**Electric linear actuator for a CT scanner table**

**Who needs it and why**
- A scanner builder needs a motor-driven push rod that raises and lowers the patient table.
- The table's weight always pushes the rod shut. The scanner's linkage guides the table sideways.

**Ratings**
- Thrust 10 kN (1,000 kg), stroke 156 mm, speed 7 mm/s
- 230 V, 50 Hz, one phase, 730 W input, duty S3 10%
- Starts under full load with the mains 10% low
- Protection IP40, indoors

**Fit**
- Both ends go on 16 mm pins in the scanner's forks. The rod end is 25 mm wide. The rear end is 20 mm wide, with 22 mm free from the pin's centre to the body.
- At most 440 mm between pins when closed
- Seen along the thrust line, the body stays within 330 x 130 mm, leads not counted.
- At most 14 kg, so that one technician can change it

**Safety and control**
- The load stays put when the supply is cut.
- Wear must not let the table fall, and must be measurable without opening the unit.
- If the control fails to stop it, the actuator survives running into either end and can drive off again.
- The scanner reads the position at power-up, without a homing run, from a 5 V signal.
- Fuse, relays and other switchgear sit in the scanner's cabinet, which has room for them.

**Volume and maker**
- 600 a year
- The maker is a drive builder with a machine shop. It has no thread grinder, and its one hob for small gears is module 1.5 and 33 mm across.

**Design reasoning**

**What 10 kN at 7 mm/s means**

The useful power is only 10 kN x 7 mm/s = 70 W, against 730 W of input. That leaves room for a drive that loses much of its power in friction, and friction holds a table. The worst cases are a start under full load on weak mains, a lost supply at mid-stroke, and a control that drives into an end.

**Where the motor goes**

Motor and brake reach 210 mm beyond the gear housing. In line with the rod they would stretch the closed length from 397 to about 610 mm, and 440 is allowed. A motor parallel to the rod fits, but needs spur gears. One pair at 16:1 with a 17-tooth pinion asks for a 272-tooth wheel, 408 mm across at module 1.5, so it becomes two stages with an extra shaft. A worm turns the corner and gives 16:1 in one mesh. The motor therefore lies across the rod.

**A screw that holds by itself**

A ball screw would waste less, but would leave the table hanging on the brake. I take a trapezoidal screw, Tr 24 x 5. Its lead angle is 4.2 degrees and its friction angle about 7, so it locks. A 10 mm lead with a 32:1 worm gives the same speed, but its 8.4 degrees would run back.

With friction of 0.12 the screw needs 21.5 N m. Through 16:1 at an assumed 72%, plus drag, that is 2.0 N m at the motor. From rest (friction 0.15, worm 54%) it is 3.0 N m. A four-pole capacitor motor of 330 W gives 2.3 N m at 1,350 rpm and starts with 4.0, or 4.0 x 0.9² = 3.2 on low mains. Speed is 1,350 / 16 x 5 / 60 = 7.0 mm/s.

A spring-applied 2 N m brake backs the screw up. Even a frictionless screw would put only 0.5 N m on it.

**Thrust past the casting**

The screw runs in two opposed 7204 angular-contact bearings. Push goes through the lower one and a shim straight into the rear mount. This is one piece of 42CrMo4 with the eye at one end and the bearing cup at the other, so the aluminium casting is not in the push path. The 16 mm pins bear at 10,000 / (16 x 20) = 31 MPa at the rear and 25 MPa at the rod.

As a column, the screw's 18 mm neck taken over the whole 553 mm between extended pins would buckle at about 35 kN.

**Two nuts**

The bronze main nut has 39 mm of thread between its countersinks, 7.8 turns of 169 mm², so the flanks bear 7.6 MPa. A bronze safety nut sits in a recess below it and runs unloaded. If the main thread wears away, the rod sinks 1.5 mm and rests on it. The rod's end play shows the wear from outside, and both nuts are changed at 1 mm.

Two ribs inside the outer tube keep the nut from turning. They cost no extra part, because the tube is extruded.

**Running into an end**

The worm wheel is not keyed to the screw. A disc spring squeezes it with 6.0 kN between a keyed hub and a keyed plate. Two faces at 18.8 mm radius and friction of 0.12 slip at 27 N m, or 34 from rest. The plate is chosen from 3.55 to 3.95 mm thick to set this.

Dead stops stand 2 mm beyond each end of the stroke. Below, the nut meets a shoulder in the housing, which is squeezed between nut and upper bearing. Above, it meets a collar pinned to the screw, and that force stays within the screw.

**A worm without a thread grinder**

The worm is cut on the motor shaft, case-hardened and polished on its flanks. The phosphor bronze wheel is finished by plunging the 33 mm hob in at mid-face. The hob is larger than the 22.4 mm worm, so the teeth first touch only near the middle, and each pair is run in on the test stand. I estimate 400 MPa after that, against 425 allowed.

**Aluminium where the mass is**

The motor housing and outer tube in steel would add about 3 kg to a 12 kg unit and break the 14 kg limit. Both are 6063 extrusions. The motor housing's grooves double its outside surface, and I leave out a fan.

The gear housing has crossing bores and a flange. At 600 a year it is sand cast in A356 round one core, then bored and threaded. Mount, ring, nuts, eye and push tube are turned. Thin flat pieces are laser cut. The brake's cover is spun from 1 mm stainless sheet.

**Position and leads**

A pulse sensor on the motor would lose its place without power. A linear potentiometer beside the tube does not. It has 165 mm of travel for the 160 mm between dead stops.

Fuse, relays and capacitors go in the cabinet. One sleeve carries common, up, down, earth and two brake cores to a six-way plug. A second goes to the capacitors, and the sensor has its own cable. Both sleeves leave through grommets trapped between flange and motor housing, with a tie behind each against pull.

**Assembly and service**

1. Screw the empty outer tube home and slide the nuts down its ribs.
2. Wind the screw up through them from below, with bearings and clutch already on it.
3. Shim the rear mount and clamp it with a threaded ring. Pin the upper stop collar to the screw.
4. Wind the worm into mesh and fit the retainer, stator, shield, rear plate, brake and brake cover.
5. Add push tube, guides, eye and sensor.

Three screws free the brake's cover, and three more the brake. A grease nipple serves the worm.

**Check against the brief**

- Thrust 10 kN: the motor meets it by calculation, 2.0 N m needed and 2.3 rated. The worm mesh, at an estimated 400 of 425 MPa, is to be tested.
- Stroke 156 mm and speed 7.0 mm/s: met.
- 230 V, 730 W, S3 10%: the motor is rated for it; its heating is to be tested.
- Start on low mains: not yet shown. 3.2 against 3.0 N m is a margin of 7% on assumed friction, to be tested before release. If it falls short, the motor needs more starting torque.
- IP40: to be tested. The 3.5 mm gap round the brake would admit a 1 mm wire as far as the turning disc, so a cover screwed flat to the rear plate shuts it. The brake takes 12 W for a tenth of the time, 1.2 W on average, which is little enough to cover.
- Pins and eye widths: met. The 22 mm behind the rear pin: met at nominal size, 37 - 15 = 22 mm, with nothing to spare, so the undersides of flange and motor housing need tolerances that only add room. On the motor's side the flange hangs 5 mm lower than the rear mount's shoulder, so the mount has 27 mm between pin and shoulder; with 22 there, the flange would leave only 17.
- Closed length: met, 397 mm.
- Plan room: met, 299 x 118 mm.
- Mass: about 12 kg by estimate, to be weighed.
- Holding without supply: met by screw and brake.
- Wear: measuring it from outside is met, but that it must not let the table fall is missed. The safety nut does not catch a pull, and no switch reports wear, so the service check matters. If it is missed, the safety nut wears out unnoticed too and the table falls. This nut must be free to turn with the screw on the way up, yet stay captive in its recess, so that once the main thread is gone the table goes down but no longer up. How it is freed and held has to be worked out and tested.
- Running into an end: open, as the sums are too close to settle it. With a clutch that slips at 32 N m, backing off the upper stop would take an estimated 30 N m at the screw. The motor gives 34, but only 28 on low mains. The clutch therefore slips at 27 N m, just above the 25 that a full-load start needs, and backing off takes 30 x 27 / 32 = 25 N m. Both margins are about a tenth on assumed friction, so the plate must be chosen to within 1 N m, and both moves tested on low mains. Slipping also heats the clutch with 27 N m x 8.8 rad/s = 240 W, and the only thermal cut-out sits on the motor's winding. How long the clutch can bear that, and what cuts the supply in time, must be worked out before release.
- Position at power-up on 5 V: met.
- 600 a year, no thread grinder, 33 mm hob: met, with running-in as the price.

Two weak spots remain. The extended rod is held over only 48 mm, so a side load at the eye acts about six times as hard on the guide, and the linkage must take side loads. The ribs bear about 25 MPa on a strip 1.3 mm deep, and their wear is to be tested.

The model that follows still lacks the safety nut's release. I will not release it before that, the start on low mains and the running into an end are settled.

design.py (build123d, millimetres) builds the pieces and their assembly, and ends with product, the parts list, where each made piece names the folder of its shop programs. Its other words: bodies: what moves as one, the first standing still; joins: how the copies of a body hold; joints: a tree, each at 0 in the pose drawn; stops: copies that meet at the end of a range; couples: gears, screws, belts and cables; cables: drawn only; order: each copy with the way it comes from, and how far; show: about six seconds of the product at work; stands: false if it is held, hung or bolted down; mounted: what a wall, door or bench holds; part_of: the larger machine; in_place: wound, tied or threaded where it sits; carries: the load of its use; yearly: how many are made in a year; spec: the ratings, loads, sizes and flows of such a product; drives: what moves each axis; tools: tool points with their payload. Part 1 of 3:

FILE: design.py
"""Right-angle AC linear actuator for a CT scanner: 10 kN, 156 mm, 7 mm/s.

A capacitor motor with a spring brake turns a worm; the wheel turns a trapezoidal screw through a slip clutch; the nut carries the push tube.
Heights (_Z) are taken from the tip of the rear eye, stations (_S) along the motor from the middle of the worm.
Outlines of turned pieces are rows of (diameter, place along the axis, chamfer).
"""
from math import acos, atan2, cos, degrees, hypot, pi, radians, sin, sqrt, tan

from build123d import *


# ---- Ratings
STROKE = 156
THRUST = 10000
OVERTRAVEL = 2  # from each end of the stroke to its dead stop
MOTOR_RPM = 1350  # four poles, under load

# ---- Fits, on the diameter
TIGHT = 0.01  # k6 under a bearing
PRESS = 0.04
SHRINK_FIT = 0.1  # keeps the stator tight in warm aluminium
SLIP = 0.03
CLEAR = 0.2
FINE_PITCH = 1.5  # of the M33, M52 and M58 threads

# ---- Cut edges that a hand meets
EDGE_BREAK, CAST_EDGE_BREAK = 0.3, 0.5

# ---- Bearings: bore, outside, width
THRUST_BEARING, THRUST_BALL_D = (20, 47, 14), 8  # 7204
FRONT_BEARING = (17, 40, 12)  # 6203
REAR_BEARING = (12, 32, 10)  # 6201
TIP_BEARING = (10, 14, 10)  # HK 1010, its needles on the hardened and ground tip
TIP_SEAT_D = 13.97  # R7, as a drawn cup needs in aluminium
SHAFT_SEAL = (24, 35, 7)  # DIN 3760
LOCKNUT = (20, 32, 6)  # KM4, M20 x 1
SHIM = (37, 47, 1)  # DIN 988, chosen from 0.25 to 1.75 by a depth gauge, so that the bearings have no play when the mount is on its shoulder

# ---- Worm stage
CENTRES = 34
WORM_Z = 87
MODULE, TEETH, STARTS, PRESSURE_ANGLE = 1.5, 32, 2, 20
LEAD_ANGLE = 8.89
WORM_PITCH = round(pi * MODULE / cos(radians(LEAD_ANGLE)), 3)
WORM_LEAD = STARTS * WORM_PITCH
WHEEL_PITCH_D = MODULE * TEETH / cos(radians(LEAD_ANGLE))
THROAT_D = round(WHEEL_PITCH_D + 2 * MODULE, 2)
WORM_D = round(2 * CENTRES - WHEEL_PITCH_D + 2 * MODULE, 2)
THROAT_R = 11  # of the rim, which wraps round the worm
HOB_R, HOLLOW_W = 14.6, 10.4  # pitch radius of the 33 mm hob, and how wide it hollows the flanks; one of the worm's own size would fit closer
TOOTH_DEPTH = 2.25 * MODULE
WORM_LENGTH, WORM_GAP = 26, 1.1  # the gap is the groove's width at its root
BACKLASH = 0.1
WHEEL_D, WHEEL_FACE, WHEEL_BORE, WHEEL_BOSS = 52.4, 12, 30, 2.5

# ---- Slip clutch: a disc spring squeezes the wheel between the flange of a keyed hub and a keyed plate
FRICTION_D, HUB_FLANGE_T, HUB_TOP, HUB_NECK_D = 44, 3.5, 10, 25.2
CLUTCH_PLATE_D, CLUTCH_PLATE_T, CLUTCH_WEAR = 51, 3.75, 0.5  # the plate sets the slip torque: it is chosen from 3.55 to 3.95, in steps of 0.05
CLUTCH_SPRING = (25.4, 50, 2.5, 3.25)  # bore, outside, thickness, fitted height; 3.9 high when free, 6.0 kN as fitted
SUPPORT_RING = (20, 28, 1)  # DIN 988
HUB_KEY, HUB_KEY_Z = (6, 16, 3.5), WORM_Z + 1  # DIN 6885: width, length, depth in the shaft
HUB_KEYWAY_TO = 12.8
CLUTCH_PLATE_Z = WORM_Z - WHEEL_FACE / 2 - WHEEL_BOSS - CLUTCH_PLATE_T
HUB_Z = CLUTCH_PLATE_Z - CLUTCH_SPRING[3]

# ---- Lead screw Tr 24 x 5 and its nuts
SCREW_D, SCREW_LEAD, FLANK_ANGLE = 24, 5, 30
THREAD_DEPTH, THREAD_GAP = 2.75, 1.8
LOWER_BEARING_Z = HUB_Z - SUPPORT_RING[2] - THRUST_BEARING[2]
UPPER_BEARING_Z = WORM_Z + HUB_TOP
COLLAR_Z = UPPER_BEARING_Z + THRUST_BEARING[2]
COLLAR_D, COLLAR_H, NECK_D, NECK_H = 27, 4, 18, 8
SCREW_Z = LOWER_BEARING_Z - LOCKNUT[2] - 1
LOCK_THREAD = 7.5
SHOULDER_D, SHOULDER_H = 35, 5  # in the housing, above the upper bearing; its top is the lower dead stop
NUT_Z = COLLAR_Z + SHOULDER_H + OVERTRAVEL
NUT_LENGTH, NUT_BORE = 56, 19
NUT_FLANGE_D, NUT_FLANGE_H = 45.5, 17  # it slides in the outer tube's bore, which stays as extruded
NUT_THREAD_END, SLOT_LEAD_IN = 40, 1.2
SINK_ANGLE, SINK_OVER = 120, 0.5  # both nuts are countersunk past the thread's root, so that its ends run out blunt
SAFETY_D, SAFETY_H, SAFETY_BORE, SAFETY_GAP = 33.8, 12, 19.6, 2.2
SAFETY_DROP = 1.5
SAFETY_PIN, SAFETY_PIN_H, SAFETY_POCKET = (4, 8), 7, 2.4
THREAD_TOP_Z = NUT_Z + NUT_LENGTH + STROKE + OVERTRAVEL
STOP_COLLAR = (16, 29, 16, 0.3)  # bore, outside, height, chamfer: the upper dead stop
STOP_PIN = (6, 26)  # ISO 8752, 26 kN in double shear
SCREW_TOP_Z, SCREW_TIP_D = THREAD_TOP_Z + STOP_COLLAR[2], STOP_COLLAR[0] - 2 * SLIP
STOP_PIN_Z = THREAD_TOP_Z + STOP_COLLAR[2] / 2

# ---- Gear housing
BARREL_D, BARREL_Z, BARREL_TOP_Z, BARREL_EDGE = 65, 51, 137, 3
DRAFT, CAST_FILLET = 1, 3
FLANGE_S, FLANGE_T, FLANGE_CORNER = 44, 9, 1.5
WEB_X, WEB_Z, WEB_GROOVE = -22, 44, 2.2
BOSS_D = 37  # round the worm, with a dome over the tip bearing
NIPPLE_S, NIPPLE_THREAD = -33.5, (6, 5.5)  # DIN 71412 A, on the dome: grease goes through the tip bearing into the mesh
SEAT_BOSS_D, SEAT_BOSS_S = 48, 24  # round seal and front bearing
EARTH_PAD_D, EARTH_PAD_Y = 13, 40
SPIGOT_H, SPIGOT_D = 3, 89.9  # in the motor housing's bore
RING_THREAD, RING_THREAD_Z = 58, (52, 60)  # of the ring that clamps the rear mount
PILOT_D, PILOT_Z = 56, (63, 71)  # H7/f7; it ends on the shoulder that the mount is clamped to
TUBE_THREAD, TUBE_THREAD_Z = 52, (119.5, 132.5)
CHAMBER_D, TUBE_SEAT = 54, 2
WORM_ROOM_D, WORM_ROOM_END = 25, 16
MOUNT_LOCK_Z, MOUNT_LOCK_SEAT = 67, (4.2, 5.2, 2)  # a set screw at the back stands in a slot of the mount and clocks its eye
NOTCH_W, NOTCH_DEPTH, NOTCH_OFFSET, NOTCH_FLOOR = 19, 7, -10, 33.5
NOTCH_RIB_D, NOTCH_RIB_AT = 4, 46
NOTCH_ANGLES = (0, 90)  # motor lead on top, capacitor lead on the far side
EARTH_AT = (39.5, 145)  # radius and angle of the inner earth screw
M4_TAP, M4_DRILL = 8.6, 9.8
TIE_TAP, TIE_DRILL, TIE_THROUGH = 9.3, 10.6, 12  # the two holes beside the barrel are blind

# ---- Motor housing and rear end
MOTOR_W, MOTOR_LENGTH, MOTOR_CORNER = 100, 178, 4
RIB_PITCH, RIB_W, GROOVES, CORE_D, END_GROOVE = 8, 3, 10, 95, 4
RIB_TIP_R, RIB_ROOT_R = 0.5, 1
TIE_SQUARE, TIE_HOLE, TIE_HEAD, TIE_RECESS = 74, 5.5, (9.5, 3.7), (4.6, 1.2, 2.2)  # cross recess: span, width, depth
TIE_LENGTH, TIE_SHANK_D, TIE_THREAD = 195, 4.48, 16  # M5 rolled on a thin shank
MOTOR_END_S = FLANGE_S + MOTOR_LENGTH
PLATE_W, PLATE_T, OPENING_D = 99, 9, 72
RIM_NIP = 0.15  # the shield's rim is this much higher than its seat in the plate is deep, so that the tie screws clamp it
SHIELD_D, SHIELD_RIM_D, SHIELD_RIM_H = 89, 95, 3
SHIELD_S, SHIELD_FLOOR, SHIELD_HUB_D = 199, 8, 42
SHIELD_DOWEL, SHIELD_DOWEL_AT = (3, 10), (41, 270)
WAVE_WASHER = (26.5, 31.5, 1.5)
CREEP_RING, CREEP_GROOVE = (32, 1.5), (34.4, 4, 2)  # O-ring that keeps the floating bearing from turning
RETAINER_D, RETAINER_BORE, RETAINER_T, RETAINER_MOUTH = 66, 33, 3, 24
RETAINER_R, RETAINER_ANGLES = 27, (90, 210, 330)

# ---- Built-in motor set
STATOR_D, STATOR_BORE, STACK, STACK_S, SLOTS = 90, 48, 90, 82, 24
AIR_GAP, OVERHANG, ROTOR_BORE = 0.3, 24, 16
WINDING_R = (26, 42)
PROTECTOR, PROTECTOR_AT = (16, 7, 4), (14, 31)
STATOR_PIN = (3, 6)  # driven in from the underside
STATOR_NOTCH = (4, 2.2)  # along its back, for the brake's two cores: width, depth

# ---- Worm shaft
FRONT_BEARING_S = FLANGE_S + SPIGOT_H - FRONT_BEARING[2]
SEAL_S = FRONT_BEARING_S - SHAFT_SEAL[2] - 1
TIP_S = -WORM_ROOM_END - TIP_BEARING[2]
WORM_NECK_D, SEAL_LAND_S = 15.5, 22
GRIND_RELIEF = (0.8, 0.3)  # radius and depth, at the front bearing's shoulder
FRONT_CLIP, HUB_CLIP = (16.2, 22, 1), (9.6, 14, 1)  # DIN 471: groove, outside, thickness
CLIP_GROOVE = 1.1
BRAKE_HUB_S, BRAKE_HUB_L, BRAKE_HUB_BORE = 215, 11, 10
BRAKE_KEY = (3, 8, 1.8)  # DIN 6885
SHAFT_END_S = 231

# ---- Brake
BRAKE_D, BRAKE_S, BRAKE_END_S, CAP_D = 65, 215, 251, 17
BRAKE_SCREW_R, BRAKE_SCREW_ANGLES, BRAKE_SCREW = 28, (105, 225, 345), (3, 40)  # M3 on a circle of 56
FRICTION_T, DISC_D, DISC_T, ARMATURE_T, BRAKE_GAP = 2.5, 48, 5, 4.5, 0.2
COIL = (30, 46, 16)  # its bore is the rim of the inner pole, which reaches well over the armature
SPACER_D, HUB_TEETH = 6, 14
SPRING_D, SPRING_WIRE, SPRING_TURNS, SPRING_FITTED = 5, 0.8, 8, 12  # 15 long when free, 25 N each as fitted
MAGNET_S = BRAKE_S + FRICTION_T + DISC_T + ARMATURE_T + BRAKE_GAP
MAGNET_H = BRAKE_END_S - MAGNET_S
RECTIFIER_ANGLE, RECTIFIER_W, RECTIFIER_R = 45, 21, (17.5, 25, 30.7)
POTTING, BRAKE_LEAD_D = (17, 13, 1.5), 3.5
COVER = (78, 94, 1, 23)  # over brake and lead: bore, flange, thickness, height
COVER_SCREW, COVER_SCREW_R, COVER_ANGLES = (3, 6), 43.8, (90, 210, 330)  # clear of the tie screws' heads and the shield's dowel
BRAKE_PLUG_R, BRAKE_PLUG, BRAKE_PLUG_NOSE = 33, (10, 4.4, 10), (8, 2.8, 6)  # width, thickness, length; its socket is in the shield

# ---- Tubes
TUBE_D, TUBE_Z, TUBE_TOP_Z, TUBE_EDGE = 56, 117, 324.5, 1.5
TUBE_BORE, MOUTH_D = 46, 48
KEY_RIB_W, KEY_RIB_R, KEY_RIB_PLAY = 8, 20.6, 0.2  # two ribs take the nut's torque
GUIDE_Z, MOUTH_RING_Z, GUIDE_PLAY = 294, 313, 0.12  # bush and mouth ring both guide the push tube
MOUTH_SCREW_Z = (297.5, 319.5)
MOUTH_GROOVE_D, MOUTH_GROOVE_W = 46, 4.4
WIPER = (40, 44, 2.2)  # pressed into the top of the mouth ring
MOUTH_NOTCH = (2.5, 1)  # to lever the wiper out: width, depth
ROD_D, ROD_BORE, ROD_THREAD, ROD_TOP_Z = 40, 30, 33, 375.5
ROD_Z = NUT_Z + NUT_FLANGE_H
ROD_LOWER_THREAD, ROD_UPPER_THREAD = 25, (7.5, 22)  # depths from the ends
EYE_LOCK_Z, EYE_LOCK_ANGLE = 372, -74

# ---- Eyes, for 16 mm pins
EYE_BUSH = (16, 18)  # ISO 3547 wrapped bushes
EYE_FLATS = 25
ARM_T, ARM_D, ARM_TIP_D = 2, 41, 12
EYE_SHIM = 0.5  # made up from 0.1 to 0.85, in steps of 0.02, so that the eye is tight when it is in line with the rear one
ARM_Z = ROD_TOP_Z + EYE_SHIM
EYE_Z = ARM_Z + ARM_T
SHANK_FLATS = 30.4  # they key the sensor arm to the eye
ARM_FLOAT, ARM_END_PLAY = 0.6, 0.05  # of the sensor rod in the arm, between its locked nuts
EYE_FOOT, EYE_PIN_H = 11, 34
EYE_H, EYE_ROUND, EYE_SHANK = 51, 6, 22
MOUNT_PIN_Z, MOUNT_STUB_D, MOUNT_FLATS, MOUNT_ROUND, MOUNT_SHOULDER_Z = 15, 30, 20, 11, 42  # for the scanner's own fork, which needs 22 from the pin to the flange
MOUNT_FLOOR_Z, MOUNT_POCKET_D, MOUNT_NECK_D, MOUNT_CHAMFER = 48.5, 40, 51, 5
RING_Z, RING_SLOT = (49.5, 62), (6, 2.5)  # four slots for a castellated socket: width, depth

# ---- Position sensor
SENSOR_X, SENSOR_Z, SENSOR_TOP_Z = -41.5, 138, 326
CARRIER_W, CARRIER_BACK = 14, -48
PORT_X, PORT_Y, PORT_D, PORT_SLIT = -34.5, 4.4, 3.3, 2.2
POT_D, POT_FLANGE, POT_NOSE = 10, 1, (8, 3)
POT_ROD_D, POT_ROD_Z = 4, (157, 384.5)
CLAMP_Z, BAND_W, BAND_T, BAND_SLOT = (151, 312.5), 9, 0.7, 11.4
CLAMP_ANGLE, BAND_TEETH, BAND_TOOTH_ANGLE = -113, 35, 4.4
LABEL_Z, LABEL_H, LABEL_ANGLES = 188, 88, (-145, -75)

# ---- Leads: points along each, and for sleeves the width and thickness there
WIRE_D, BRAKE_WIRE_D, CAPACITOR_WIRE_D, SLEEVE_WALL, SLEEVE_STEP = 2.2, 1.4, 2.6, 0.5, 5
LEAD_S = FLANGE_S - NOTCH_DEPTH / 2
LEAD_X, LEAD_Z = -CENTRES + NOTCH_OFFSET, WORM_Z + NOTCH_OFFSET
GROMMET_R, GROMMET_GRIP = (43.5, 50.5), 0.15
MOTOR_SLEEVE = [
    (LEAD_X, -LEAD_S, WORM_Z + GROMMET_R[0], 14, 5.5), (LEAD_X, -LEAD_S, 141, 14, 5.5), (-46, -42, 154, 14, 6), (-51, -45, 169, 13, 7),
    (-62, -52, 183, 13, 7), (-78, -62, 196, 14, 7), (-96, -76, 205, 12, 7), (-113, -90, 211, 11, 7), (-126, -108, 212, 11, 7),
    (-138, -127, 210, 11, 7), (-148, -150, 202, 11, 7), (-152, -173, 187, 12, 7), (-154, -196, 168, 12, 7), (-154, -214, 148, 12, 7),
    (-150, -229, 129, 11, 7), (-145, -238, 113, 11, 7)]
CAPACITOR_SLEEVE = [
    (-CENTRES - GROMMET_R[0], -LEAD_S, LEAD_Z, 10, 5), (-88, -LEAD_S, LEAD_Z, 10, 5), (-102, -47, 74, 9, 5.5), (-110, -66, 67, 8, 6),
    (-110, -95, 60, 8, 6), (-110, -125, 60, 8, 6), (-115, -149, 70, 8, 6), (-126, -161, 88, 8, 6), (-142, -162, 115, 8, 6),
    (-160, -155, 157, 8, 6), (-166, -143, 196, 8, 6), (-157, -128, 221, 8, 6), (-140, -116, 233, 8, 6), (-120, -113, 231, 8, 6),
    (-103, -115, 219, 8, 6), (-90, -123, 199, 8, 6), (-84, -138, 176, 8, 6), (-86, -157, 150, 8, 6), (-93, -183, 129, 8, 6),
    (-100, -208, 121, 8, 6), (-110, -228, 121, 8, 6)]
SENSOR_CABLE = [
    (SENSOR_X, 0, SENSOR_Z), (-46, 2, 124), (-59, 2, 119), (-73, -13, 132), (-89, -45, 161), (-100, -75, 188), (-107, -96, 205),
    (-117, -112, 218), (-128, -129, 227), (-140, -145, 233), (-148, -165, 230), (-158, -190, 218), (-162, -217, 196),
    (-163, -236, 175), (-158, -249, 154), (-151, -258, 133), (-151, -269, 117)]
BOND_WIRE = [(12, 40.4, 83), (24, 39, 73), (31, 43, 39), (35, 39, 12), (42, 5, 6.5), (43, -29, 6.5), (46, -68, 6.5), (50, -109, 6.5), (56, -163, 6.5)]
LOOP_FACING, PLUG_FACING = (0.55, -0.68, 0.48), (0.75, -0.45, 0.5)
MOTOR_PLUG = ((-132, -242, 96), (-116, -242, 77))  # where the wires enter, and a point ahead
SENSOR_PLUG = (SENSOR_CABLE[-1], (-171, -311, 85))
RECEPTACLES = [((-144, -245, 137), (-162, -250, 147)), ((-162, -244, 113), (-159, -259, 131)),
               ((-148, -266, 130), (-165, -281, 138)), ((-141, -250, 119), (-157, -255, 112))]

UP = (Align.CENTER, Align.CENTER, Align.MIN)
DOWN = (Align.CENTER, Align.CENTER, Align.MAX)
HALF_RELIEF = 0.4  # an inside relief is this much over its thread
THREAD_RELIEF = 2.2  # an outside relief is this much under its thread


def polar(r, angle):
    return r * cos(radians(angle)), r * sin(radians(angle))


def chamfered(rows):
    """The corners of an outline, with each chamfer as two."""
    out = []
    for k, (d, z, *c) in enumerate(rows):
        for other in (rows[k - 1], rows[(k + 1) % len(rows)]) if c else ():
            part = c[0] / hypot((other[0] - d) / 2, other[1] - z)
            out.append((d + (other[0] - d) * part, z + (other[1] - z) * part))
        out += [] if c else [(d, z)]
    return out


def half_section(rows):
    """The half section of a turned piece, to be revolved about Z."""
    return Face(Wire.make_polygon([(d / 2, 0, z) for d, z in chamfered(rows)]))


def above(z0, rows):
    return [(d, z - z0, *c) for d, z, *c in rows]


def ring_rows(bore, outside, height, c=0):
    return [(d, z, c) if c else (d, z) for d, z in ((bore, 0), (outside, 0), (outside, height), (bore, height))]


def drilled(d, depth, tap=0, tap_depth=0):
    """A blind hole down from z = 0 with the drill's point; its thread is drawn at the major diameter."""
    thread = [(tap, 0), (tap, -tap_depth), (d, -tap_depth)] if tap else [(d, 0)]
    return Solid.revolve(half_section([(0, 0), *thread, (d, -depth), (0, -depth - 0.3 * d)]), 360, Axis.Z)


def groove_turns(crest_d, root_d, gap, angle, lead, first, last, starts=1):
    """A right-handed groove as single turns, a pitch apart, numbered from the one that starts on +X at z = 0."""
    over = 0.2 if crest_d > root_d else -0.2
    mouth = gap / 2 + abs((crest_d - root_d) / 2 + over) * tan(radians(angle / 2))
    rim, root = crest_d / 2 + over, root_d / 2
    section = Face(Wire.make_polygon([(root, 0, -gap / 2), (rim, 0, -mouth), (rim, 0, mouth), (root, 0, gap / 2)]))
    turn = Solid.sweep(section, Edge.make_helix(lead, lead, crest_d / 2), is_frenet=True)
    return [Pos(0, 0, k * lead / starts) * turn for k in range(first, last)]


# ================================================================ Gear housing

HOUSING_BORE = above(WORM_Z, [
    (RING_THREAD + HALF_RELIEF, BARREL_Z), (RING_THREAD + HALF_RELIEF, RING_THREAD_Z[0]), (RING_THREAD, RING_THREAD_Z[0]),
    (RING_THREAD, RING_THREAD_Z[1]), (RING_THREAD + HALF_RELIEF, RING_THREAD_Z[1]), (RING_THREAD + HALF_RELIEF, PILOT_Z[0]),
    (PILOT_D, PILOT_Z[0], 0.2), (PILOT_D, PILOT_Z[1]), (CHAMBER_D, PILOT_Z[1]), (CHAMBER_D, UPPER_BEARING_Z - 1),
    (THRUST_BEARING[1], UPPER_BEARING_Z - 1, 0.8), (THRUST_BEARING[1], COLLAR_Z), (SHOULDER_D, COLLAR_Z), (SHOULDER_D, COLLAR_Z + SHOULDER_H),
    (TUBE_THREAD + HALF_RELIEF, COLLAR_Z + SHOULDER_H), (TUBE_THREAD + HALF_RELIEF, TUBE_THREAD_Z[0]), (TUBE_THREAD, TUBE_THREAD_Z[0]),
    (TUBE_THREAD, BARREL_TOP_Z - TUBE_SEAT), (TUBE_D + HALF_RELIEF, BARREL_TOP_Z - TUBE_SEAT), (TUBE_D + HALF_RELIEF, BARREL_TOP_Z)])
SPIGOT_S = FLANGE_S + SPIGOT_H
WORM_BORE = [
    (0, NIPPLE_S - 2), (16, NIPPLE_S - 2), (16, NIPPLE_S), (NIPPLE_THREAD[0], NIPPLE_S), (NIPPLE_THREAD[0], TIP_S - 2),
    (TIP_BEARING[1] - 0.4, TIP_S - 2), (TIP_BEARING[1] - 0.4, TIP_S), (TIP_SEAT_D, TIP_S), (TIP_SEAT_D, -WORM_ROOM_END), (WORM_ROOM_D, -WORM_ROOM_END),
    (WORM_ROOM_D, SEAL_S), (SHAFT_SEAL[1], SEAL_S), (SHAFT_SEAL[1], FRONT_BEARING_S, 0.5), (FRONT_BEARING[1], FRONT_BEARING_S),
    (FRONT_BEARING[1], SPIGOT_S - 0.5), (FRONT_BEARING[1] + 1, SPIGOT_S), (0, SPIGOT_S)]
WORM_FRAME = Location((-CENTRES, 0, 0), (90, 0, 0))
TIE_POINTS = [(x * TIE_SQUARE / 2, y * TIE_SQUARE / 2) for x, y in ((1, 1), (-1, 1), (-1, -1), (1, -1))]
RETAINER_POINTS = [polar(RETAINER_R, a) for a in RETAINER_ANGLES]


def barrel_d(z):
    """The barrel is widest at the parting line, level with the worm."""
    return BARREL_D + 2 * (BARREL_TOP_Z - WORM_Z - 7 - abs(z)) * tan(radians(DRAFT))


def web_section(z, back):
    """What joins barrel and flange: blended on the far side, ending in a round groove on the near side."""
    r, lean = barrel_d(0) / 2, abs(z) * tan(radians(DRAFT)) + 0.05
    x, y = WEB_X - CAST_FILLET, back + WEB_GROOVE
    blend, groove = Vector(x, -sqrt((r + CAST_FILLET) ** 2 - x ** 2)), Vector(sqrt((r + WEB_GROOVE) ** 2 - y ** 2), y)
    far, near = blend.normalized() * (r - lean), groove.normalized() * (r - lean)
    side = (WEB_X + lean, back + CAST_FILLET), (WEB_X + lean, blend.Y)
    with BuildSketch(Plane.XY.offset(z)) as web:
        with BuildLine():
            RadiusArc((x, back - lean), side[0], -CAST_FILLET - lean)
            Line(*side)
            RadiusArc(side[1], far, -CAST_FILLET - lean)
            Polyline(far, (0, 0), near)
            RadiusArc(near, (groove.X, back - lean), -WEB_GROOVE - lean)
            Polyline((groove.X, back - lean), (groove.X - 4, back - 4), (x, back - 4), (x, back - lean))
        make_face()
    return web.sketch


def make_housing_body(stock=0):
    """The outside of the casting, with stock on the spigot and on the earth pad."""
    top, bottom = BARREL_TOP_Z - WORM_Z, BARREL_Z - WORM_Z
    lean = top * tan(radians(DRAFT))
    back = FLANGE_T - FLANGE_S + lean
    with BuildPart() as flange:
        with BuildSketch():
            with Locations((-CENTRES, back)):
                Rectangle(MOTOR_W + lean, FLANGE_T + SPIGOT_H + stock + 2 * lean, align=(Align.CENTER, Align.MAX))
        extrude(amount=top, both=True, taper=DRAFT)
        fillet([e for e in flange.edges() if abs(e.center().Z) > top - 0.1 and e.length < MOTOR_W / 2], FLANGE_CORNER)
    with BuildPart() as worm_boss:
        with Locations(WORM_FRAME * Location((0, 0, -WORM_ROOM_END), (0, 0, 180))):
            Cylinder(BOSS_D / 2, WORM_ROOM_END + FLANGE_S - 4, align=UP)
            Sphere(BOSS_D / 2)
        Cylinder(barrel_d(BOSS_D) / 2, 1.5 * BOSS_D)
        fillet(worm_boss.edges().filter_by(GeomType.BSPLINE), CAST_FILLET)
    boss = [(0, SEAT_BOSS_S - 7), (BOSS_D - 2, SEAT_BOSS_S - 7),
            (SEAT_BOSS_D, SEAT_BOSS_S), (SEAT_BOSS_D, -back - 2), (SEAT_BOSS_D + 2, -back - 0.3), (SEAT_BOSS_D + 7, 1 - back), (0, 1 - back)]
    pad = [(0, CHAMBER_D / 2), (EARTH_PAD_D + 16, CHAMBER_D / 2), (EARTH_PAD_D + 3, BARREL_D / 2 + 1.5), (EARTH_PAD_D, EARTH_PAD_Y + stock), (0, EARTH_PAD_Y + 1.1 * stock)]
    with BuildPart() as body:
        revolve(half_section([(0, bottom), (barrel_d(bottom), bottom), (barrel_d(0), 0), (barrel_d(top), top), (0, top)]), Axis.Z)
        fillet([e for e in body.edges().filter_by(GeomType.CIRCLE) if abs(e.center().Z) > 1], BARREL_EDGE)
        add(flange.part)
        for end in (top, bottom):
            loft([web_section(0, back), web_section(end, back)], ruled=True)
        with BuildSketch(Plane.XY.offset(bottom + 1)):  # pad behind the lower tie screw
            with Locations((TIE_POINTS[3][0] - CENTRES, FLANGE_T - FLANGE_S)):
                RectangleRounded(19, 12.6, 5)
        extrude(amount=WEB_Z - BARREL_Z - 1, taper=30)
        fillet([e for e in body.edges(Select.NEW) if abs(e.center().Z - bottom) < 0.01 and e.length > 5], 2)
        add(worm_boss.part)
        revolve(WORM_FRAME * half_section(boss), Axis((-CENTRES, 0, 0), (0, 1, 0)))
        revolve(Rot(-90, 0, 0) * half_section(pad), Axis.Y)
    return body.part


def make_gear_housing():
    face, spigot = Plane(WORM_FRAME).offset(FLANGE_S), Plane(WORM_FRAME).offset(SPIGOT_S)
    with BuildPart() as housing:
        add(make_housing_body())
        split(bisect_by=face, keep=Keep.BOTTOM)
        chamfer(housing.faces().sort_by(Axis.Y)[0].edges(), CAST_EDGE_BREAK)
        revolve(WORM_FRAME * half_section([(0, FLANGE_S), (SPIGOT_D, FLANGE_S), (SPIGOT_D, SPIGOT_S, 0.5), (0, SPIGOT_S)]), Axis(face.origin, face.z_dir))
        revolve(half_section([(0, -MOTOR_W), (HOUSING_BORE[0][0], -MOTOR_W), *HOUSING_BORE, (0, HOUSING_BORE[-1][1])]), Axis.Z, mode=Mode.SUBTRACT)
        revolve(WORM_FRAME * half_section(WORM_BORE), Axis(face.origin, face.z_dir), mode=Mode.SUBTRACT)
        with BuildSketch(spigot):  # notches for the two leads, with seats for the grommets' ribs
            for angle in NOTCH_ANGLES:
                with Locations(Rot(0, 0, angle) * Pos(NOTCH_OFFSET, NOTCH_FLOOR)):
                    RectangleRounded(NOTCH_W, MOTOR_W / 4, 3, align=(Align.CENTER, Align.MIN))
                    with Locations(*[(side * NOTCH_W / 2, NOTCH_RIB_AT - NOTCH_FLOOR) for side in (-1, 1)]):
                        Circle(NOTCH_RIB_D / 2)
        extrude(amount=-NOTCH_DEPTH - SPIGOT_H, mode=Mode.SUBTRACT)
        for x, y in TIE_POINTS:
            with Locations(face.location * Pos(x, y)):
                add(drilled(4.2, TIE_DRILL, 5, TIE_TAP) if x > 0 else drilled(4.2, TIE_THROUGH + 1, 5, TIE_THROUGH), mode=Mode.SUBTRACT)
        with Locations(*[spigot.location * Pos(*p) for p in (*RETAINER_POINTS, polar(*EARTH_AT))], Location((0, EARTH_PAD_Y, 0), (-90, 0, 0))):
            add(drilled(3.3, M4_DRILL, 4, M4_TAP), mode=Mode.SUBTRACT)
        with BuildSketch(Plane.XZ.offset(-TUBE_BORE / 2)):
            with Locations((0, MOUNT_LOCK_Z - WORM_Z)):
                Circle(2)
        extrude(amount=-BARREL_D / 4, mode=Mode.SUBTRACT)
    return housing.part


# ================================================================ Eyes

def cut_eye(shoulder, toward, width, pin):
    """Two flats from the shoulder to the end, and the seat of the bush across them."""
    with BuildSketch(Plane.XY.offset(shoulder)) as flats:
        with GridLocations(0, width + ROD_D, 1, 2):
            Rectangle(2 * ROD_D, ROD_D)
    seat = [(0, -width / 2), (EYE_BUSH[1], -width / 2), (EYE_BUSH[1], width / 2 - 0.5), (EYE_BUSH[1] + 1, width / 2), (0, width / 2)]
    return ([Solid.extrude(f, (0, 0, toward * EYE_H)) for f in flats.sketch.faces()]
            + [Location((0, 0, pin), (90, 0, 0)) * Solid.revolve(half_section(seat), 360, Axis.Z)])


MOUNT_TOP_Z, SHIM_Z = PILOT_Z[1], LOWER_BEARING_Z - SHIM[2]
MOUNT_OUTSIDE = [
    (0, 0), (MOUNT_STUB_D, 0), (MOUNT_STUB_D, MOUNT_SHOULDER_Z), (MOUNT_NECK_D, MOUNT_SHOULDER_Z, MOUNT_CHAMFER), (MOUNT_NECK_D, RING_Z[1]),
    (PILOT_D - 2 * SLIP, RING_Z[1], 0.2), (PILOT_D - 2 * SLIP, MOUNT_TOP_Z, 0.3)]
MOUNT_INSIDE = [(THRUST_BEARING[1], MOUNT_TOP_Z, 0.5), (THRUST_BEARING[1], SHIM_Z), (MOUNT_POCKET_D, SHIM_Z), (MOUNT_POCKET_D, MOUNT_FLOOR_Z), (0, MOUNT_FLOOR_Z)]


def make_rear_mount():
    with BuildPart() as mount:
        revolve(half_section(MOUNT_OUTSIDE + MOUNT_INSIDE), Axis.Z)
        fillet(mount.edges().filter_by(GeomType.CIRCLE).sort_by(Axis.Z)[0], MOUNT_ROUND)
        add(cut_eye(MOUNT_SHOULDER_Z, -1, MOUNT_FLATS, MOUNT_PIN_Z), mode=Mode.SUBTRACT)
        extrude(Rot(0, 0, 90) * key_seat(MOUNT_LOCK_SEAT, PILOT_D, MOUNT_LOCK_Z), MOUNT_LOCK_SEAT[0], mode=Mode.SUBTRACT)
    return mount.part


RING_H, RING_BORE, RING_NOSE_D = RING_Z[1] - RING_Z[0], MOUNT_NECK_D + 2 * CLEAR, RING_THREAD - THREAD_RELIEF
RING_THREAD_SPAN = RING_THREAD_Z[0] - RING_Z[0], RING_THREAD_Z[1] + 1 - RING_Z[0]
RING_OUTSIDE = [
    (RING_NOSE_D, 0, 0.3), (RING_NOSE_D, RING_THREAD_SPAN[0]), (RING_THREAD, RING_THREAD_SPAN[0] + THREAD_RELIEF / 2),
    (RING_THREAD, RING_THREAD_SPAN[1] - THREAD_RELIEF / 2), (RING_NOSE_D, RING_THREAD_SPAN[1]), (RING_NOSE_D, RING_H)]
RING_INSIDE = [(RING_BORE, RING_H, 0.3), (RING_BORE, 0, 0.3)]


def make_mount_ring():
    """Tightened to 100 N m, it clamps the mount's pilot against the housing's shoulder."""
    with BuildPart() as ring:
        revolve(half_section(RING_OUTSIDE + RING_INSIDE), Axis.Z)
        with PolarLocations(RING_BORE / 2, 4):
            Box(RING_THREAD - RING_BORE, *RING_SLOT, align=UP, mode=Mode.SUBTRACT)
    return ring.part


EYE_OUTSIDE = [
    (0, -EYE_SHANK), (ROD_THREAD, -EYE_SHANK, 1.2), (ROD_THREAD, -10.5), (ROD_BORE, -9), (ROD_BORE, -3), (ROD_THREAD, -3, 0.5), (ROD_THREAD, 0),
    (ROD_D, 0, 0.3), (ROD_D, EYE_H), (0, EYE_H)]


def make_rod_eye():
    """The edges of its flats are broken by tumbling."""
    with BuildPart() as eye:
        revolve(half_section(EYE_OUTSIDE), Axis.Z)
        fillet(eye.edges().filter_by(GeomType.CIRCLE).sort_by(Axis.Z)[-1], EYE_ROUND)
        add(cut_eye(EYE_FOOT, 1, EYE_FLATS, EYE_PIN_H), mode=Mode.SUBTRACT)
        with GridLocations(SHANK_FLATS + ROD_D, 0, 2, 1):
            Box(ROD_D, ROD_D, EYE_SHANK, align=DOWN, mode=Mode.SUBTRACT)
    return eye.part


def shim_outline():
    with BuildSketch() as outline:
        Circle(ROD_D / 2)
        Circle(ROD_THREAD / 2 + CLEAR, mode=Mode.SUBTRACT)
    return outline.sketch


def make_eye_shim():
    with BuildPart() as shim:
        extrude(shim_outline(), EYE_SHIM)
    return shim.part


# ================================================================ Screw, wheel and nuts

def key_seat(key, shaft_d, z):
    """A round-ended seat, as of DIN 6885, on the +X side of a shaft."""
    width, length, depth = key
    with BuildSketch(Plane.YZ.offset(shaft_d / 2 - depth)) as seat:
        with Locations((0, z)):
            SlotOverall(length, width, rotation=90)
    return seat.sketch


JOURNAL_D = THRUST_BEARING[0] + TIGHT
THREAD_Z = COLLAR_Z + COLLAR_H + NECK_H
SCREW_OUTSIDE = above(NUT_Z, [
    (0, SCREW_Z), (LOCKNUT[0], SCREW_Z, 0.8), (LOCKNUT[0], SCREW_Z + LOCK_THREAD), (LOCKNUT[0] - 1.6, SCREW_Z + LOCK_THREAD), (LOCKNUT[0] - 1.6, SCREW_Z + LOCK_THREAD + 2),
    (JOURNAL_D, SCREW_Z + LOCK_THREAD + 2, 0.4), (JOURNAL_D, COLLAR_Z), (COLLAR_D, COLLAR_Z, 0.3), (COLLAR_D, COLLAR_Z + COLLAR_H, 0.3), (NECK_D, COLLAR_Z + COLLAR_H),
    (NECK_D, THREAD_Z), (SCREW_D, THREAD_Z + 3), (SCREW_D, THREAD_TOP_Z - 3), (NECK_D, THREAD_TOP_Z), (SCREW_TIP_D, THREAD_TOP_Z),
    (SCREW_TIP_D, SCREW_TOP_Z, 0.8), (0, SCREW_TOP_Z)])


def make_lead_screw():
    """Its origin is level with the underside of the retracted nut."""
    turns = int((THREAD_TOP_Z - NUT_Z) / SCREW_LEAD) + 1
    with BuildPart() as screw:
        revolve(half_section(SCREW_OUTSIDE), Axis.Z)
        for turn in groove_turns(SCREW_D, SCREW_D - 2 * THREAD_DEPTH, THREAD_GAP, FLANK_ANGLE, SCREW_LEAD, 0, turns):
            add(turn, mode=Mode.SUBTRACT, clean=False)
        extrude(key_seat(HUB_KEY, THRUST_BEARING[0], HUB_KEY_Z - NUT_Z), HUB_KEY[0], mode=Mode.SUBTRACT, clean=False)
        add(stop_pin_hole(NUT_Z), mode=Mode.SUBTRACT, clean=False)
    return screw.part


def stop_pin_hole(origin_z):
    return Solid.make_cylinder(STOP_PIN[0] / 2, ROD_D, Plane((-ROD_D / 2, 0, STOP_PIN_Z - origin_z), z_dir=(1, 0, 0)))


def flank_wrap(z):
    """How much thicker a tooth is at z than at mid-face, where the hob is plunged in."""
    return 2 * (HOB_R - sqrt(HOB_R ** 2 - min(abs(z), HOLLOW_W / 2) ** 2)) * tan(radians(PRESSURE_ANGLE))


def tooth_gap(z):
    """The gap between two involute teeth at z from the wheel's middle: narrowed by the throat, and turned by the lead angle."""
    pitch_r, root_r = WHEEL_PITCH_D / 2, THROAT_D / 2 - TOOTH_DEPTH
    pressure = atan2(tan(radians(PRESSURE_ANGLE)), cos(radians(LEAD_ANGLE)))
    base_r = pitch_r * cos(pressure)
    at_base = (pi * pitch_r / TEETH + BACKLASH - flank_wrap(z)) / 2 / pitch_r - tan(pressure) + pressure
    middle = degrees(pi / TEETH + z * tan(radians(LEAD_ANGLE)) / pitch_r)
    radii = [root_r + (WHEEL_D / 2 + 0.2 - root_r) * k / 5 for k in range(6)]
    rolls = [acos(min(base_r / r, 1)) for r in radii]
    left, right = [[Vector(*polar(r, middle + side * degrees(at_base + tan(roll) - roll)), z) for r, roll in zip(radii, rolls)] for side in (-1, 1)]
    return Wire([Edge.make_spline(left), Edge.make_line(left[-1], right[-1]), Edge.make_spline(right[::-1]), Edge.make_line(right[0], left[0])])


WHEEL_FOOT = -WHEEL_FACE / 2 - WHEEL_BOSS
WHEEL_OUTSIDE = [(FRICTION_D, WHEEL_FOOT), (FRICTION_D, -WHEEL_FACE / 2), (WHEEL_D, -WHEEL_FACE / 2), (WHEEL_D, WHEEL_FACE / 2)]
WHEEL_INSIDE = [(WHEEL_BORE, WHEEL_FACE / 2, 0.5), (WHEEL_BORE, WHEEL_FOOT, 0.5)]


def make_worm_wheel():
    """Throated: rim and flanks wrap round the worm. It turns on its hub only when the clutch slips."""
    gap = Solid.make_loft([tooth_gap((WHEEL_FACE / 2 + 0.2) * k / 3) for k in range(-3, 4)])
    with BuildPart() as wheel:
        revolve(half_section(WHEEL_OUTSIDE + WHEEL_INSIDE), Axis.Z)
        Torus(THROAT_D / 2 + THROAT_R, THROAT_R, mode=Mode.SUBTRACT)
        with PolarLocations(0, TEETH):
            add(gap, mode=Mode.SUBTRACT)
    return wheel.part


HUB_BORE, HUB_FOOT, HUB_STEP = THRUST_BEARING[0] + 2 * TIGHT, HUB_Z - WORM_Z, WHEEL_FOOT + CLUTCH_WEAR
HUB_OUTSIDE = [
    (HUB_NECK_D, HUB_FOOT, 0.3), (HUB_NECK_D, HUB_STEP), (WHEEL_BORE - SLIP, HUB_STEP, 0.5), (WHEEL_BORE - SLIP, WHEEL_FACE / 2), (FRICTION_D, WHEEL_FACE / 2),
    (FRICTION_D, WHEEL_FACE / 2 + HUB_FLANGE_T), (WHEEL_BORE, WHEEL_FACE / 2 + HUB_FLANGE_T), (WHEEL_BORE, HUB_TOP)]
HUB_INSIDE = [(HUB_BORE, HUB_TOP, 0.5), (HUB_BORE, HUB_FOOT, 0.3)]


def make_clutch_hub():
    """Clamped between the two bearings, it takes the thrust past the clutch; its keyway opens the neck for the plate's tab."""
    with BuildPart() as hub:
        revolve(half_section(HUB_OUTSIDE + HUB_INSIDE), Axis.Z)
        Box(HUB_KEYWAY_TO, HUB_KEY[0], -2 * HUB_FOOT, align=(Align.MIN, Align.CENTER, Align.CENTER), mode=Mode.SUBTRACT)
    return hub.part


def clutch_plate_outline():
    with BuildSketch() as outline:
        Circle(CLUTCH_PLATE_D / 2)
        Circle(HUB_NECK_D / 2 + CLEAR, mode=Mode.SUBTRACT)
        with Locations((HUB_BORE / 2 + 1.5 * CLEAR, 0)):
            RectangleRounded(HUB_KEY[0], HUB_KEY[0] - 2 * CLEAR, 0.3, align=(Align.MIN, Align.CENTER))
    return outline.sketch


def make_clutch_plate():
    with BuildPart() as plate:
        extrude(clutch_plate_outline(), CLUTCH_PLATE_T)
    return plate.part


def make_clutch_spring():
    bore, outside, thickness, height = CLUTCH_SPRING
    with BuildPart() as spring:
        revolve(half_section([(bore, 0), (outside, height - thickness), (outside, height), (bore, thickness)]), Axis.Z)
    return spring.part


def countersunk(bore, root_d, start, end):
    """The bore of a nut from its upper end down, with a countersink at each end."""
    mouth = root_d + SINK_OVER
    depth = (mouth - bore) / 2 / tan(radians(SINK_ANGLE / 2))
    return [(mouth, end), (bore, end - depth), (bore, start + depth), (mouth, start)]


RECESS_H = SAFETY_H + SAFETY_DROP
NUT_ROOT_D, NUT_SLOT_R = NUT_BORE + 2 * THREAD_DEPTH, KEY_RIB_R - 2 * KEY_RIB_PLAY
NUT_OUTSIDE = [
    (NUT_FLANGE_D, 0, 0.8), (NUT_FLANGE_D, NUT_FLANGE_H, 0.8), (ROD_THREAD - THREAD_RELIEF, NUT_FLANGE_H), (ROD_THREAD - THREAD_RELIEF, NUT_FLANGE_H + 3),
    (ROD_THREAD, NUT_FLANGE_H + 3), (ROD_THREAD, NUT_THREAD_END - 1.7), (ROD_BORE - 0.5, NUT_THREAD_END), (ROD_BORE - 0.5, NUT_LENGTH, 0.5)]
NUT_INSIDE = [*countersunk(NUT_BORE, NUT_ROOT_D, RECESS_H, NUT_LENGTH), (SAFETY_D + CLEAR, RECESS_H), (SAFETY_D + CLEAR, 0, 0.5)]


def make_main_nut():
    with BuildPart() as nut:
        revolve(half_section(NUT_OUTSIDE + NUT_INSIDE), Axis.Z)
        for turn in groove_turns(NUT_BORE, NUT_ROOT_D, THREAD_GAP, FLANK_ANGLE, SCREW_LEAD, 1, NUT_LENGTH // SCREW_LEAD + 1):
            add(Pos(0, 0, SCREW_LEAD / 2) * turn, mode=Mode.SUBTRACT, clean=False)
        with PolarLocations(NUT_SLOT_R, 2):
            Box(KEY_RIB_W, KEY_RIB_W + 2 * KEY_RIB_PLAY, 2 * NUT_FLANGE_H, align=(Align.MIN, Align.CENTER, Align.CENTER), mode=Mode.SUBTRACT)
        with BuildSketch(*[Plane.YZ.rotated((0, 0, turn)).offset(NUT_SLOT_R) for turn in (0, 180)]):  # lead-ins for the ribs
            Trapezoid(KEY_RIB_W + 2 * (KEY_RIB_PLAY + SLOT_LEAD_IN), 2 * SLOT_LEAD_IN, 45, align=(Align.CENTER, Align.MIN))
        extrude(amount=KEY_RIB_W, mode=Mode.SUBTRACT)
        with Locations(Location((0, 0, SAFETY_PIN_H), (90, 0, 0))):
            Cylinder(SAFETY_PIN[0] / 2, NUT_FLANGE_D, align=UP, mode=Mode.SUBTRACT)
    return nut.part


SAFETY_ROOT_D = NUT_ROOT_D + CLEAR
SAFETY_OUTSIDE = [(SAFETY_D, 0, 0.5), (SAFETY_D, SAFETY_H, 0.5)]
SAFETY_INSIDE = countersunk(SAFETY_BORE, SAFETY_ROOT_D, 0, SAFETY_H)


def make_safety_nut():
    """Its wider thread runs unloaded; a pin in the main nut keeps it from turning and lets it float.

    It backs up the push of the table's weight. The rod's end play shows the main nut's wear: both nuts are changed at 1 mm.
    """
    with BuildPart() as nut:
        revolve(half_section(SAFETY_OUTSIDE + SAFETY_INSIDE), Axis.Z)
        for turn in groove_turns(SAFETY_BORE, SAFETY_ROOT_D, SAFETY_GAP, FLANK_ANGLE, SCREW_LEAD, -1, SAFETY_H // SCREW_LEAD + 1):
            add(Pos(0, 0, SCREW_LEAD / 2) * turn, mode=Mode.SUBTRACT, clean=False)
        with BuildSketch(Plane.XZ.offset(SAFETY_D / 2)):
            with Locations((0, SAFETY_PIN_H - SAFETY_DROP / 2)):
                SlotCenterToCenter(SAFETY_DROP, SAFETY_PIN[0] + CLEAR, rotation=90)
        extrude(amount=-SAFETY_POCKET, mode=Mode.SUBTRACT)
    return nut.part


def make_ring(bore, outside, height, c=0):
    with BuildPart() as ring:
        revolve(half_section(ring_rows(bore, outside, height, c)), Axis.Z)
    return ring.part


def make_stop_collar():
    with BuildPart() as collar:
        revolve(half_section(ring_rows(*STOP_COLLAR)), Axis.Z)
        add(stop_pin_hole(THREAD_TOP_Z), mode=Mode.SUBTRACT)
    return collar.part


# ================================================================ Tubes

def tube_section():
    with BuildSketch() as section:
        Circle(TUBE_D / 2)
        Circle(TUBE_BORE / 2, mode=Mode.SUBTRACT)
        with PolarLocations(KEY_RIB_R, 2):
            RectangleRounded(4, KEY_RIB_W, 0.5, align=(Align.MIN, Align.CENTER))
    return section.sketch


TUBE_NOSE_D = TUBE_THREAD - THREAD_RELIEF

TUBE_OUTSIDE = above(TUBE_Z, [
    (0, TUBE_Z), (TUBE_NOSE_D, TUBE_Z, 0.5), (TUBE_NOSE_D, TUBE_THREAD_Z[0]), (TUBE_THREAD, TUBE_THREAD_Z[0] + 1.1), (TUBE_THREAD, TUBE_THREAD_Z[1]),
    (TUBE_NOSE_D, TUBE_THREAD_Z[1]), (TUBE_NOSE_D, BARREL_TOP_Z - TUBE_SEAT), (TUBE_D, BARREL_TOP_Z - TUBE_SEAT), (TUBE_D, TUBE_TOP_Z)])
RIB_LEAD_IN = [(TUBE_BORE + 2 * CLEAR, GUIDE_Z), (2 * KEY_RIB_R - 1, GUIDE_Z - 2)]  # the nut goes in from the mouth
TUBE_MOUTH = above(TUBE_Z, [(MOUTH_D, TUBE_TOP_Z, 0.4), (MOUTH_D, GUIDE_Z), *RIB_LEAD_IN, (0, RIB_LEAD_IN[1][1])])


def make_outer_tube():
    with BuildPart() as tube:
        extrude(tube_section(), TUBE_TOP_Z - TUBE_Z)
        revolve(half_section(TUBE_OUTSIDE + TUBE_MOUTH), Axis.Z, mode=Mode.INTERSECT)
        fillet(tube.edges().group_by(Axis.Z)[-1].sort_by(SortBy.RADIUS)[-1], TUBE_EDGE)
        with BuildSketch(Plane.XZ):
            with Locations(*[(0, z - TUBE_Z) for z in MOUTH_SCREW_Z]):
                Circle(2)
        extrude(amount=TUBE_D, both=True, mode=Mode.SUBTRACT)
    return tube.part


def grooved(z0, z1, screw_z):
    """The outside of a bush in the tube's mouth, with the groove that its set screws bear in."""
    d, low, high = MOUTH_D - 2 * SLIP, screw_z - MOUTH_GROOVE_W / 2, screw_z + MOUTH_GROOVE_W / 2
    return above(z0, [(d, z0, 0.5), (d, low), (MOUTH_GROOVE_D, low), (MOUTH_GROOVE_D, high), (d, high), (d, z1, 0.5)])


GUIDE_H, MOUTH_RING_H = MOUTH_RING_Z - GUIDE_Z, TUBE_TOP_Z - MOUTH_RING_Z
GUIDE_OUTSIDE = grooved(GUIDE_Z, MOUTH_RING_Z, MOUTH_SCREW_Z[0])
GUIDE_INSIDE = [(ROD_D + GUIDE_PLAY, GUIDE_H, 0.3), (ROD_D + GUIDE_PLAY, 0, 0.8)]
MOUTH_RING_OUTSIDE = grooved(MOUTH_RING_Z, MOUTH_RING_Z + MOUTH_RING_H, MOUTH_SCREW_Z[1])
WIPER_Z = TUBE_TOP_Z - WIPER[2]
MOUTH_RING_INSIDE = above(MOUTH_RING_Z, [(WIPER[1], TUBE_TOP_Z, 0.3), (WIPER[1], WIPER_Z), (ROD_D + GUIDE_PLAY, WIPER_Z), (ROD_D + GUIDE_PLAY, MOUTH_RING_Z, 0.8)])


def make_guide_bush():
    with BuildPart() as bush:
        revolve(half_section(GUIDE_OUTSIDE + GUIDE_INSIDE), Axis.Z)
    return bush.part


def make_mouth_ring():
    with BuildPart() as ring:
        revolve(half_section(MOUTH_RING_OUTSIDE + MOUTH_RING_INSIDE), Axis.Z)
        with Locations((0, -WIPER[1] / 2, MOUTH_RING_H)):
            Box(MOUTH_NOTCH[0], MOUTH_D - ROD_D, MOUTH_NOTCH[1], align=DOWN, mode=Mode.SUBTRACT)
    return ring.part


ROD_LENGTH = ROD_TOP_Z - ROD_Z
ROD_RELIEF_D, ROD_RELIEF_W = ROD_THREAD + HALF_RELIEF, 3


def rod_socket(plain, depth):
    """An M33 socket, by depth from the tube's end: lead-in, thread, relief."""
    return [(ROD_RELIEF_D, 0, 0.5), (ROD_RELIEF_D, plain), (ROD_THREAD, plain), (ROD_THREAD, depth), (ROD_RELIEF_D, depth),
            (ROD_RELIEF_D, depth + ROD_RELIEF_W), (ROD_BORE, depth + ROD_RELIEF_W)]


ROD_SOCKETS = (2, ROD_LOWER_THREAD), ROD_UPPER_THREAD


def make_push_tube():
    """Ground outside before it is chromed."""
    upper = [(d, ROD_LENGTH - z, *c) for d, z, *c in rod_socket(*ROD_SOCKETS[1])]
    with BuildPart() as tube:
        revolve(half_section([(ROD_D, 0, 0.5), (ROD_D, ROD_LENGTH, 0.5), *upper, *rod_socket(*ROD_SOCKETS[0])[::-1]]), Axis.Z)
        with Locations(Location((0, 0, EYE_LOCK_Z - ROD_Z), (0, 90, 0))):
            Cylinder(2, ROD_D, align=UP, mode=Mode.SUBTRACT)
    return tube.part


# ================================================================ Motor

def groove_floor(x):
    """How far from the motor's middle a groove ends: on the round core, or short of the corner's tie hole."""
    last = abs(x) > (GROOVES / 2 - 1) * RIB_PITCH
    return MOTOR_W / 2 - END_GROOVE if last else round(sqrt((CORE_D / 2) ** 2 - (abs(x) - (RIB_PITCH - RIB_W) / 2) ** 2), 1)


GROOVE_X = [(k - (GROOVES - 1) / 2) * RIB_PITCH for k in range(GROOVES)]
STATOR_PIN_AT = (RIB_PITCH / 2, -groove_floor(RIB_PITCH / 2), STACK_S + STACK / 2)
EXTRUDED_BORE = SHIELD_D - 1
STATOR_SEAT = STACK_S + STACK - FLANGE_S
MOTOR_BORE = [(STATOR_D + 1, 0), (STATOR_D, 0.5), (STATOR_D, STATOR_SEAT), (SHIELD_D, STATOR_SEAT), (SHIELD_D, MOTOR_LENGTH - 0.5), (SHIELD_D + 1, MOTOR_LENGTH)]


def stator_pin_place(origin_s):
    x, y, s = STATOR_PIN_AT
    return Location((x, y, s - origin_s), (-90, 0, 0))


def motor_section():
    with BuildSketch() as section:
        RectangleRounded(MOTOR_W, MOTOR_W, MOTOR_CORNER)
        with Locations(*[Rot(0, 0, side) * Pos(x, groove_floor(x)) for side in range(0, 360, 90) for x in GROOVE_X]):
            RectangleRounded(RIB_PITCH - RIB_W, MOTOR_W / 4, RIB_ROOT_R, align=(Align.CENTER, Align.MIN), mode=Mode.SUBTRACT)
        fillet([v for v in section.vertices() if max(abs(v.X), abs(v.Y)) > MOTOR_W / 2 - 0.01 and min(abs(v.X), abs(v.Y)) < GROOVES * RIB_PITCH / 2], RIB_TIP_R)
        Circle(EXTRUDED_BORE / 2, mode=Mode.SUBTRACT)
        with Locations(*TIE_POINTS):
            Circle(TIE_HOLE / 2, mode=Mode.SUBTRACT)
    return section.sketch


def make_motor_housing():
    with BuildPart() as housing:
        extrude(motor_section(), MOTOR_LENGTH)
        chamfer([e for end in housing.faces().filter_by(Axis.Z) for e in end.outer_wire().edges()], EDGE_BREAK)
        revolve(half_section([(0, 0), *MOTOR_BORE, (0, MOTOR_LENGTH)]), Axis.Z, mode=Mode.SUBTRACT)
        with Locations(stator_pin_place(FLANGE_S)):
            Cylinder(STATOR_PIN[0] / 2, STATOR_PIN[1], align=UP, mode=Mode.SUBTRACT)
    return housing.part


PLATE_EDGE, PLATE_DOWEL_DEPTH = 0.5, 3.5
PLATE_S, PLATE_RECESS = MOTOR_END_S + RIM_NIP, SHIELD_RIM_H - RIM_NIP


def make_rear_plate():
    with BuildPart() as plate:
        with BuildSketch():
            RectangleRounded(PLATE_W, PLATE_W, MOTOR_CORNER)
            Circle(OPENING_D / 2, mode=Mode.SUBTRACT)
        extrude(amount=PLATE_T)
        chamfer(plate.edges().group_by(Axis.Z)[-1], PLATE_EDGE)
        chamfer(plate.faces().sort_by(Axis.Z)[0].outer_wire().edges(), EDGE_BREAK)
        Cylinder((SHIELD_RIM_D + CLEAR) / 2, PLATE_RECESS, align=UP, mode=Mode.SUBTRACT)
        with Locations(*TIE_POINTS):
            Hole(TIE_HOLE / 2)
        with Locations(*COVER_POINTS):
            Hole(COVER_SCREW[0] / 2)
        with Locations(Location((*polar(*SHIELD_DOWEL_AT), PLATE_RECESS), (180, 0, 0))):
            add(drilled(SHIELD_DOWEL[0] + CLEAR, PLATE_DOWEL_DEPTH), mode=Mode.SUBTRACT)
    return plate.part


def cross_recess(span, width):
    with BuildSketch() as cross:
        Rectangle(span, width)
        Rectangle(width, span)
    return cross.sketch


def tie_screw_section():
    (head, height), tip = TIE_HEAD, -TIE_LENGTH
    with BuildSketch(Plane.XZ) as section:
        with BuildLine():
            Polyline((head / 2, 0.4 * height), (head / 2, 0), (TIE_SHANK_D / 2, 0), (TIE_SHANK_D / 2, tip + TIE_THREAD), (2.5, tip + TIE_THREAD),
                     (2.5, tip), (0, tip), (0, height), (head / 2 - 0.6 * height, height))
            RadiusArc((head / 2 - 0.6 * height, height), (head / 2, 0.4 * height), 0.6 * height)
        make_face()
    return section.sketch


def make_tie_screw():
    with BuildPart() as screw:
        revolve(tie_screw_section(), Axis.Z)
        extrude(Pos(0, 0, TIE_HEAD[1]) * cross_recess(*TIE_RECESS[:2]), -TIE_RECESS[2], mode=Mode.SUBTRACT)
    return screw.part


SHIELD_BACK_S = BRAKE_S - SHIELD_FLOOR
SHIELD_TOP = MOTOR_END_S + SHIELD_RIM_H - SHIELD_S
SHIELD_SEAT = REAR_BEARING[2] + WAVE_WASHER[2]
SHIELD_SHAFT_HOLE, SHIELD_DOWEL_DEPTH = 22, 7
SHIELD_OUTSIDE = above(SHIELD_S, [
    (SHIELD_HUB_D, SHIELD_S, 0.5), (SHIELD_HUB_D, SHIELD_BACK_S), (SHIELD_D - 2 * SLIP, SHIELD_BACK_S, 1), (SHIELD_D - 2 * SLIP, MOTOR_END_S),
    (SHIELD_RIM_D, MOTOR_END_S), (SHIELD_RIM_D, MOTOR_END_S + SHIELD_RIM_H, 0.5)])
SHIELD_RECESS = [(OPENING_D, SHIELD_TOP), (OPENING_D, BRAKE_S - SHIELD_S), (SHIELD_SHAFT_HOLE, BRAKE_S - SHIELD_S)]
SHIELD_BORE = [
    (SHIELD_SHAFT_HOLE, SHIELD_SEAT), (REAR_BEARING[1], SHIELD_SEAT), (REAR_BEARING[1], sum(CREEP_GROOVE[1:])), (CREEP_GROOVE[0], sum(CREEP_GROOVE[1:])),
    CREEP_GROOVE[:2], (REAR_BEARING[1], CREEP_GROOVE[1]), (REAR_BEARING[1], 0, 0.5)]
BRAKE_POINTS = [polar(BRAKE_SCREW_R, a) for a in BRAKE_SCREW_ANGLES]
COVER_POINTS = [polar(COVER_SCREW_R, a) for a in COVER_ANGLES]


def plug_outline(width, thickness):
    """Of the brake's plug and socket, which lie along the flat of the brake."""
    with BuildSketch() as outline:
        with Locations(polar(BRAKE_PLUG_R, RECTIFIER_ANGLE)):
            SlotOverall(width, thickness, rotation=RECTIFIER_ANGLE + 90)
    return outline.sketch


def make_bearing_shield():
    with BuildPart() as shield:
        revolve(half_section(SHIELD_OUTSIDE + SHIELD_RECESS + SHIELD_BORE), Axis.Z)
        with Locations(*BRAKE_POINTS):
            Hole(BRAKE_SCREW[0] / 2)
        extrude(plug_outline(*BRAKE_PLUG[:2]), SHIELD_TOP, mode=Mode.SUBTRACT)
        with Locations((*polar(*SHIELD_DOWEL_AT), SHIELD_TOP)):
            add(drilled(SHIELD_DOWEL[0] - CLEAR, SHIELD_DOWEL_DEPTH + 1, SHIELD_DOWEL[0], SHIELD_DOWEL_DEPTH), mode=Mode.SUBTRACT)
    return shield.part


def retainer_outline():
    """A horseshoe, so that it slides in between bearing and rotor."""
    with BuildSketch() as outline:
        Circle(RETAINER_D / 2)
        Circle(RETAINER_BORE / 2, mode=Mode.SUBTRACT)
        Rectangle(RETAINER_MOUTH, RETAINER_D, align=(Align.CENTER, Align.MAX), mode=Mode.SUBTRACT)
        fillet([v for v in outline.vertices() if v.Y < -1], 1.5)
        with Locations(*RETAINER_POINTS):
            Circle(4.5 / 2, mode=Mode.SUBTRACT)
    return outline.sketch


def make_bearing_retainer():
    with BuildPart() as retainer:
        extrude(retainer_outline(), RETAINER_T)
    return retainer.part


TIP_D, FRONT_SEAT_D, REAR_SEAT_D = TIP_BEARING[0] - TIGHT, FRONT_BEARING[0] + TIGHT, REAR_BEARING[0] + TIGHT
ROTOR_SEAT_D, HUB_SEAT_D = ROTOR_BORE + PRESS, BRAKE_HUB_BORE - TIGHT
HUB_CLIP_S = BRAKE_HUB_S + BRAKE_HUB_L
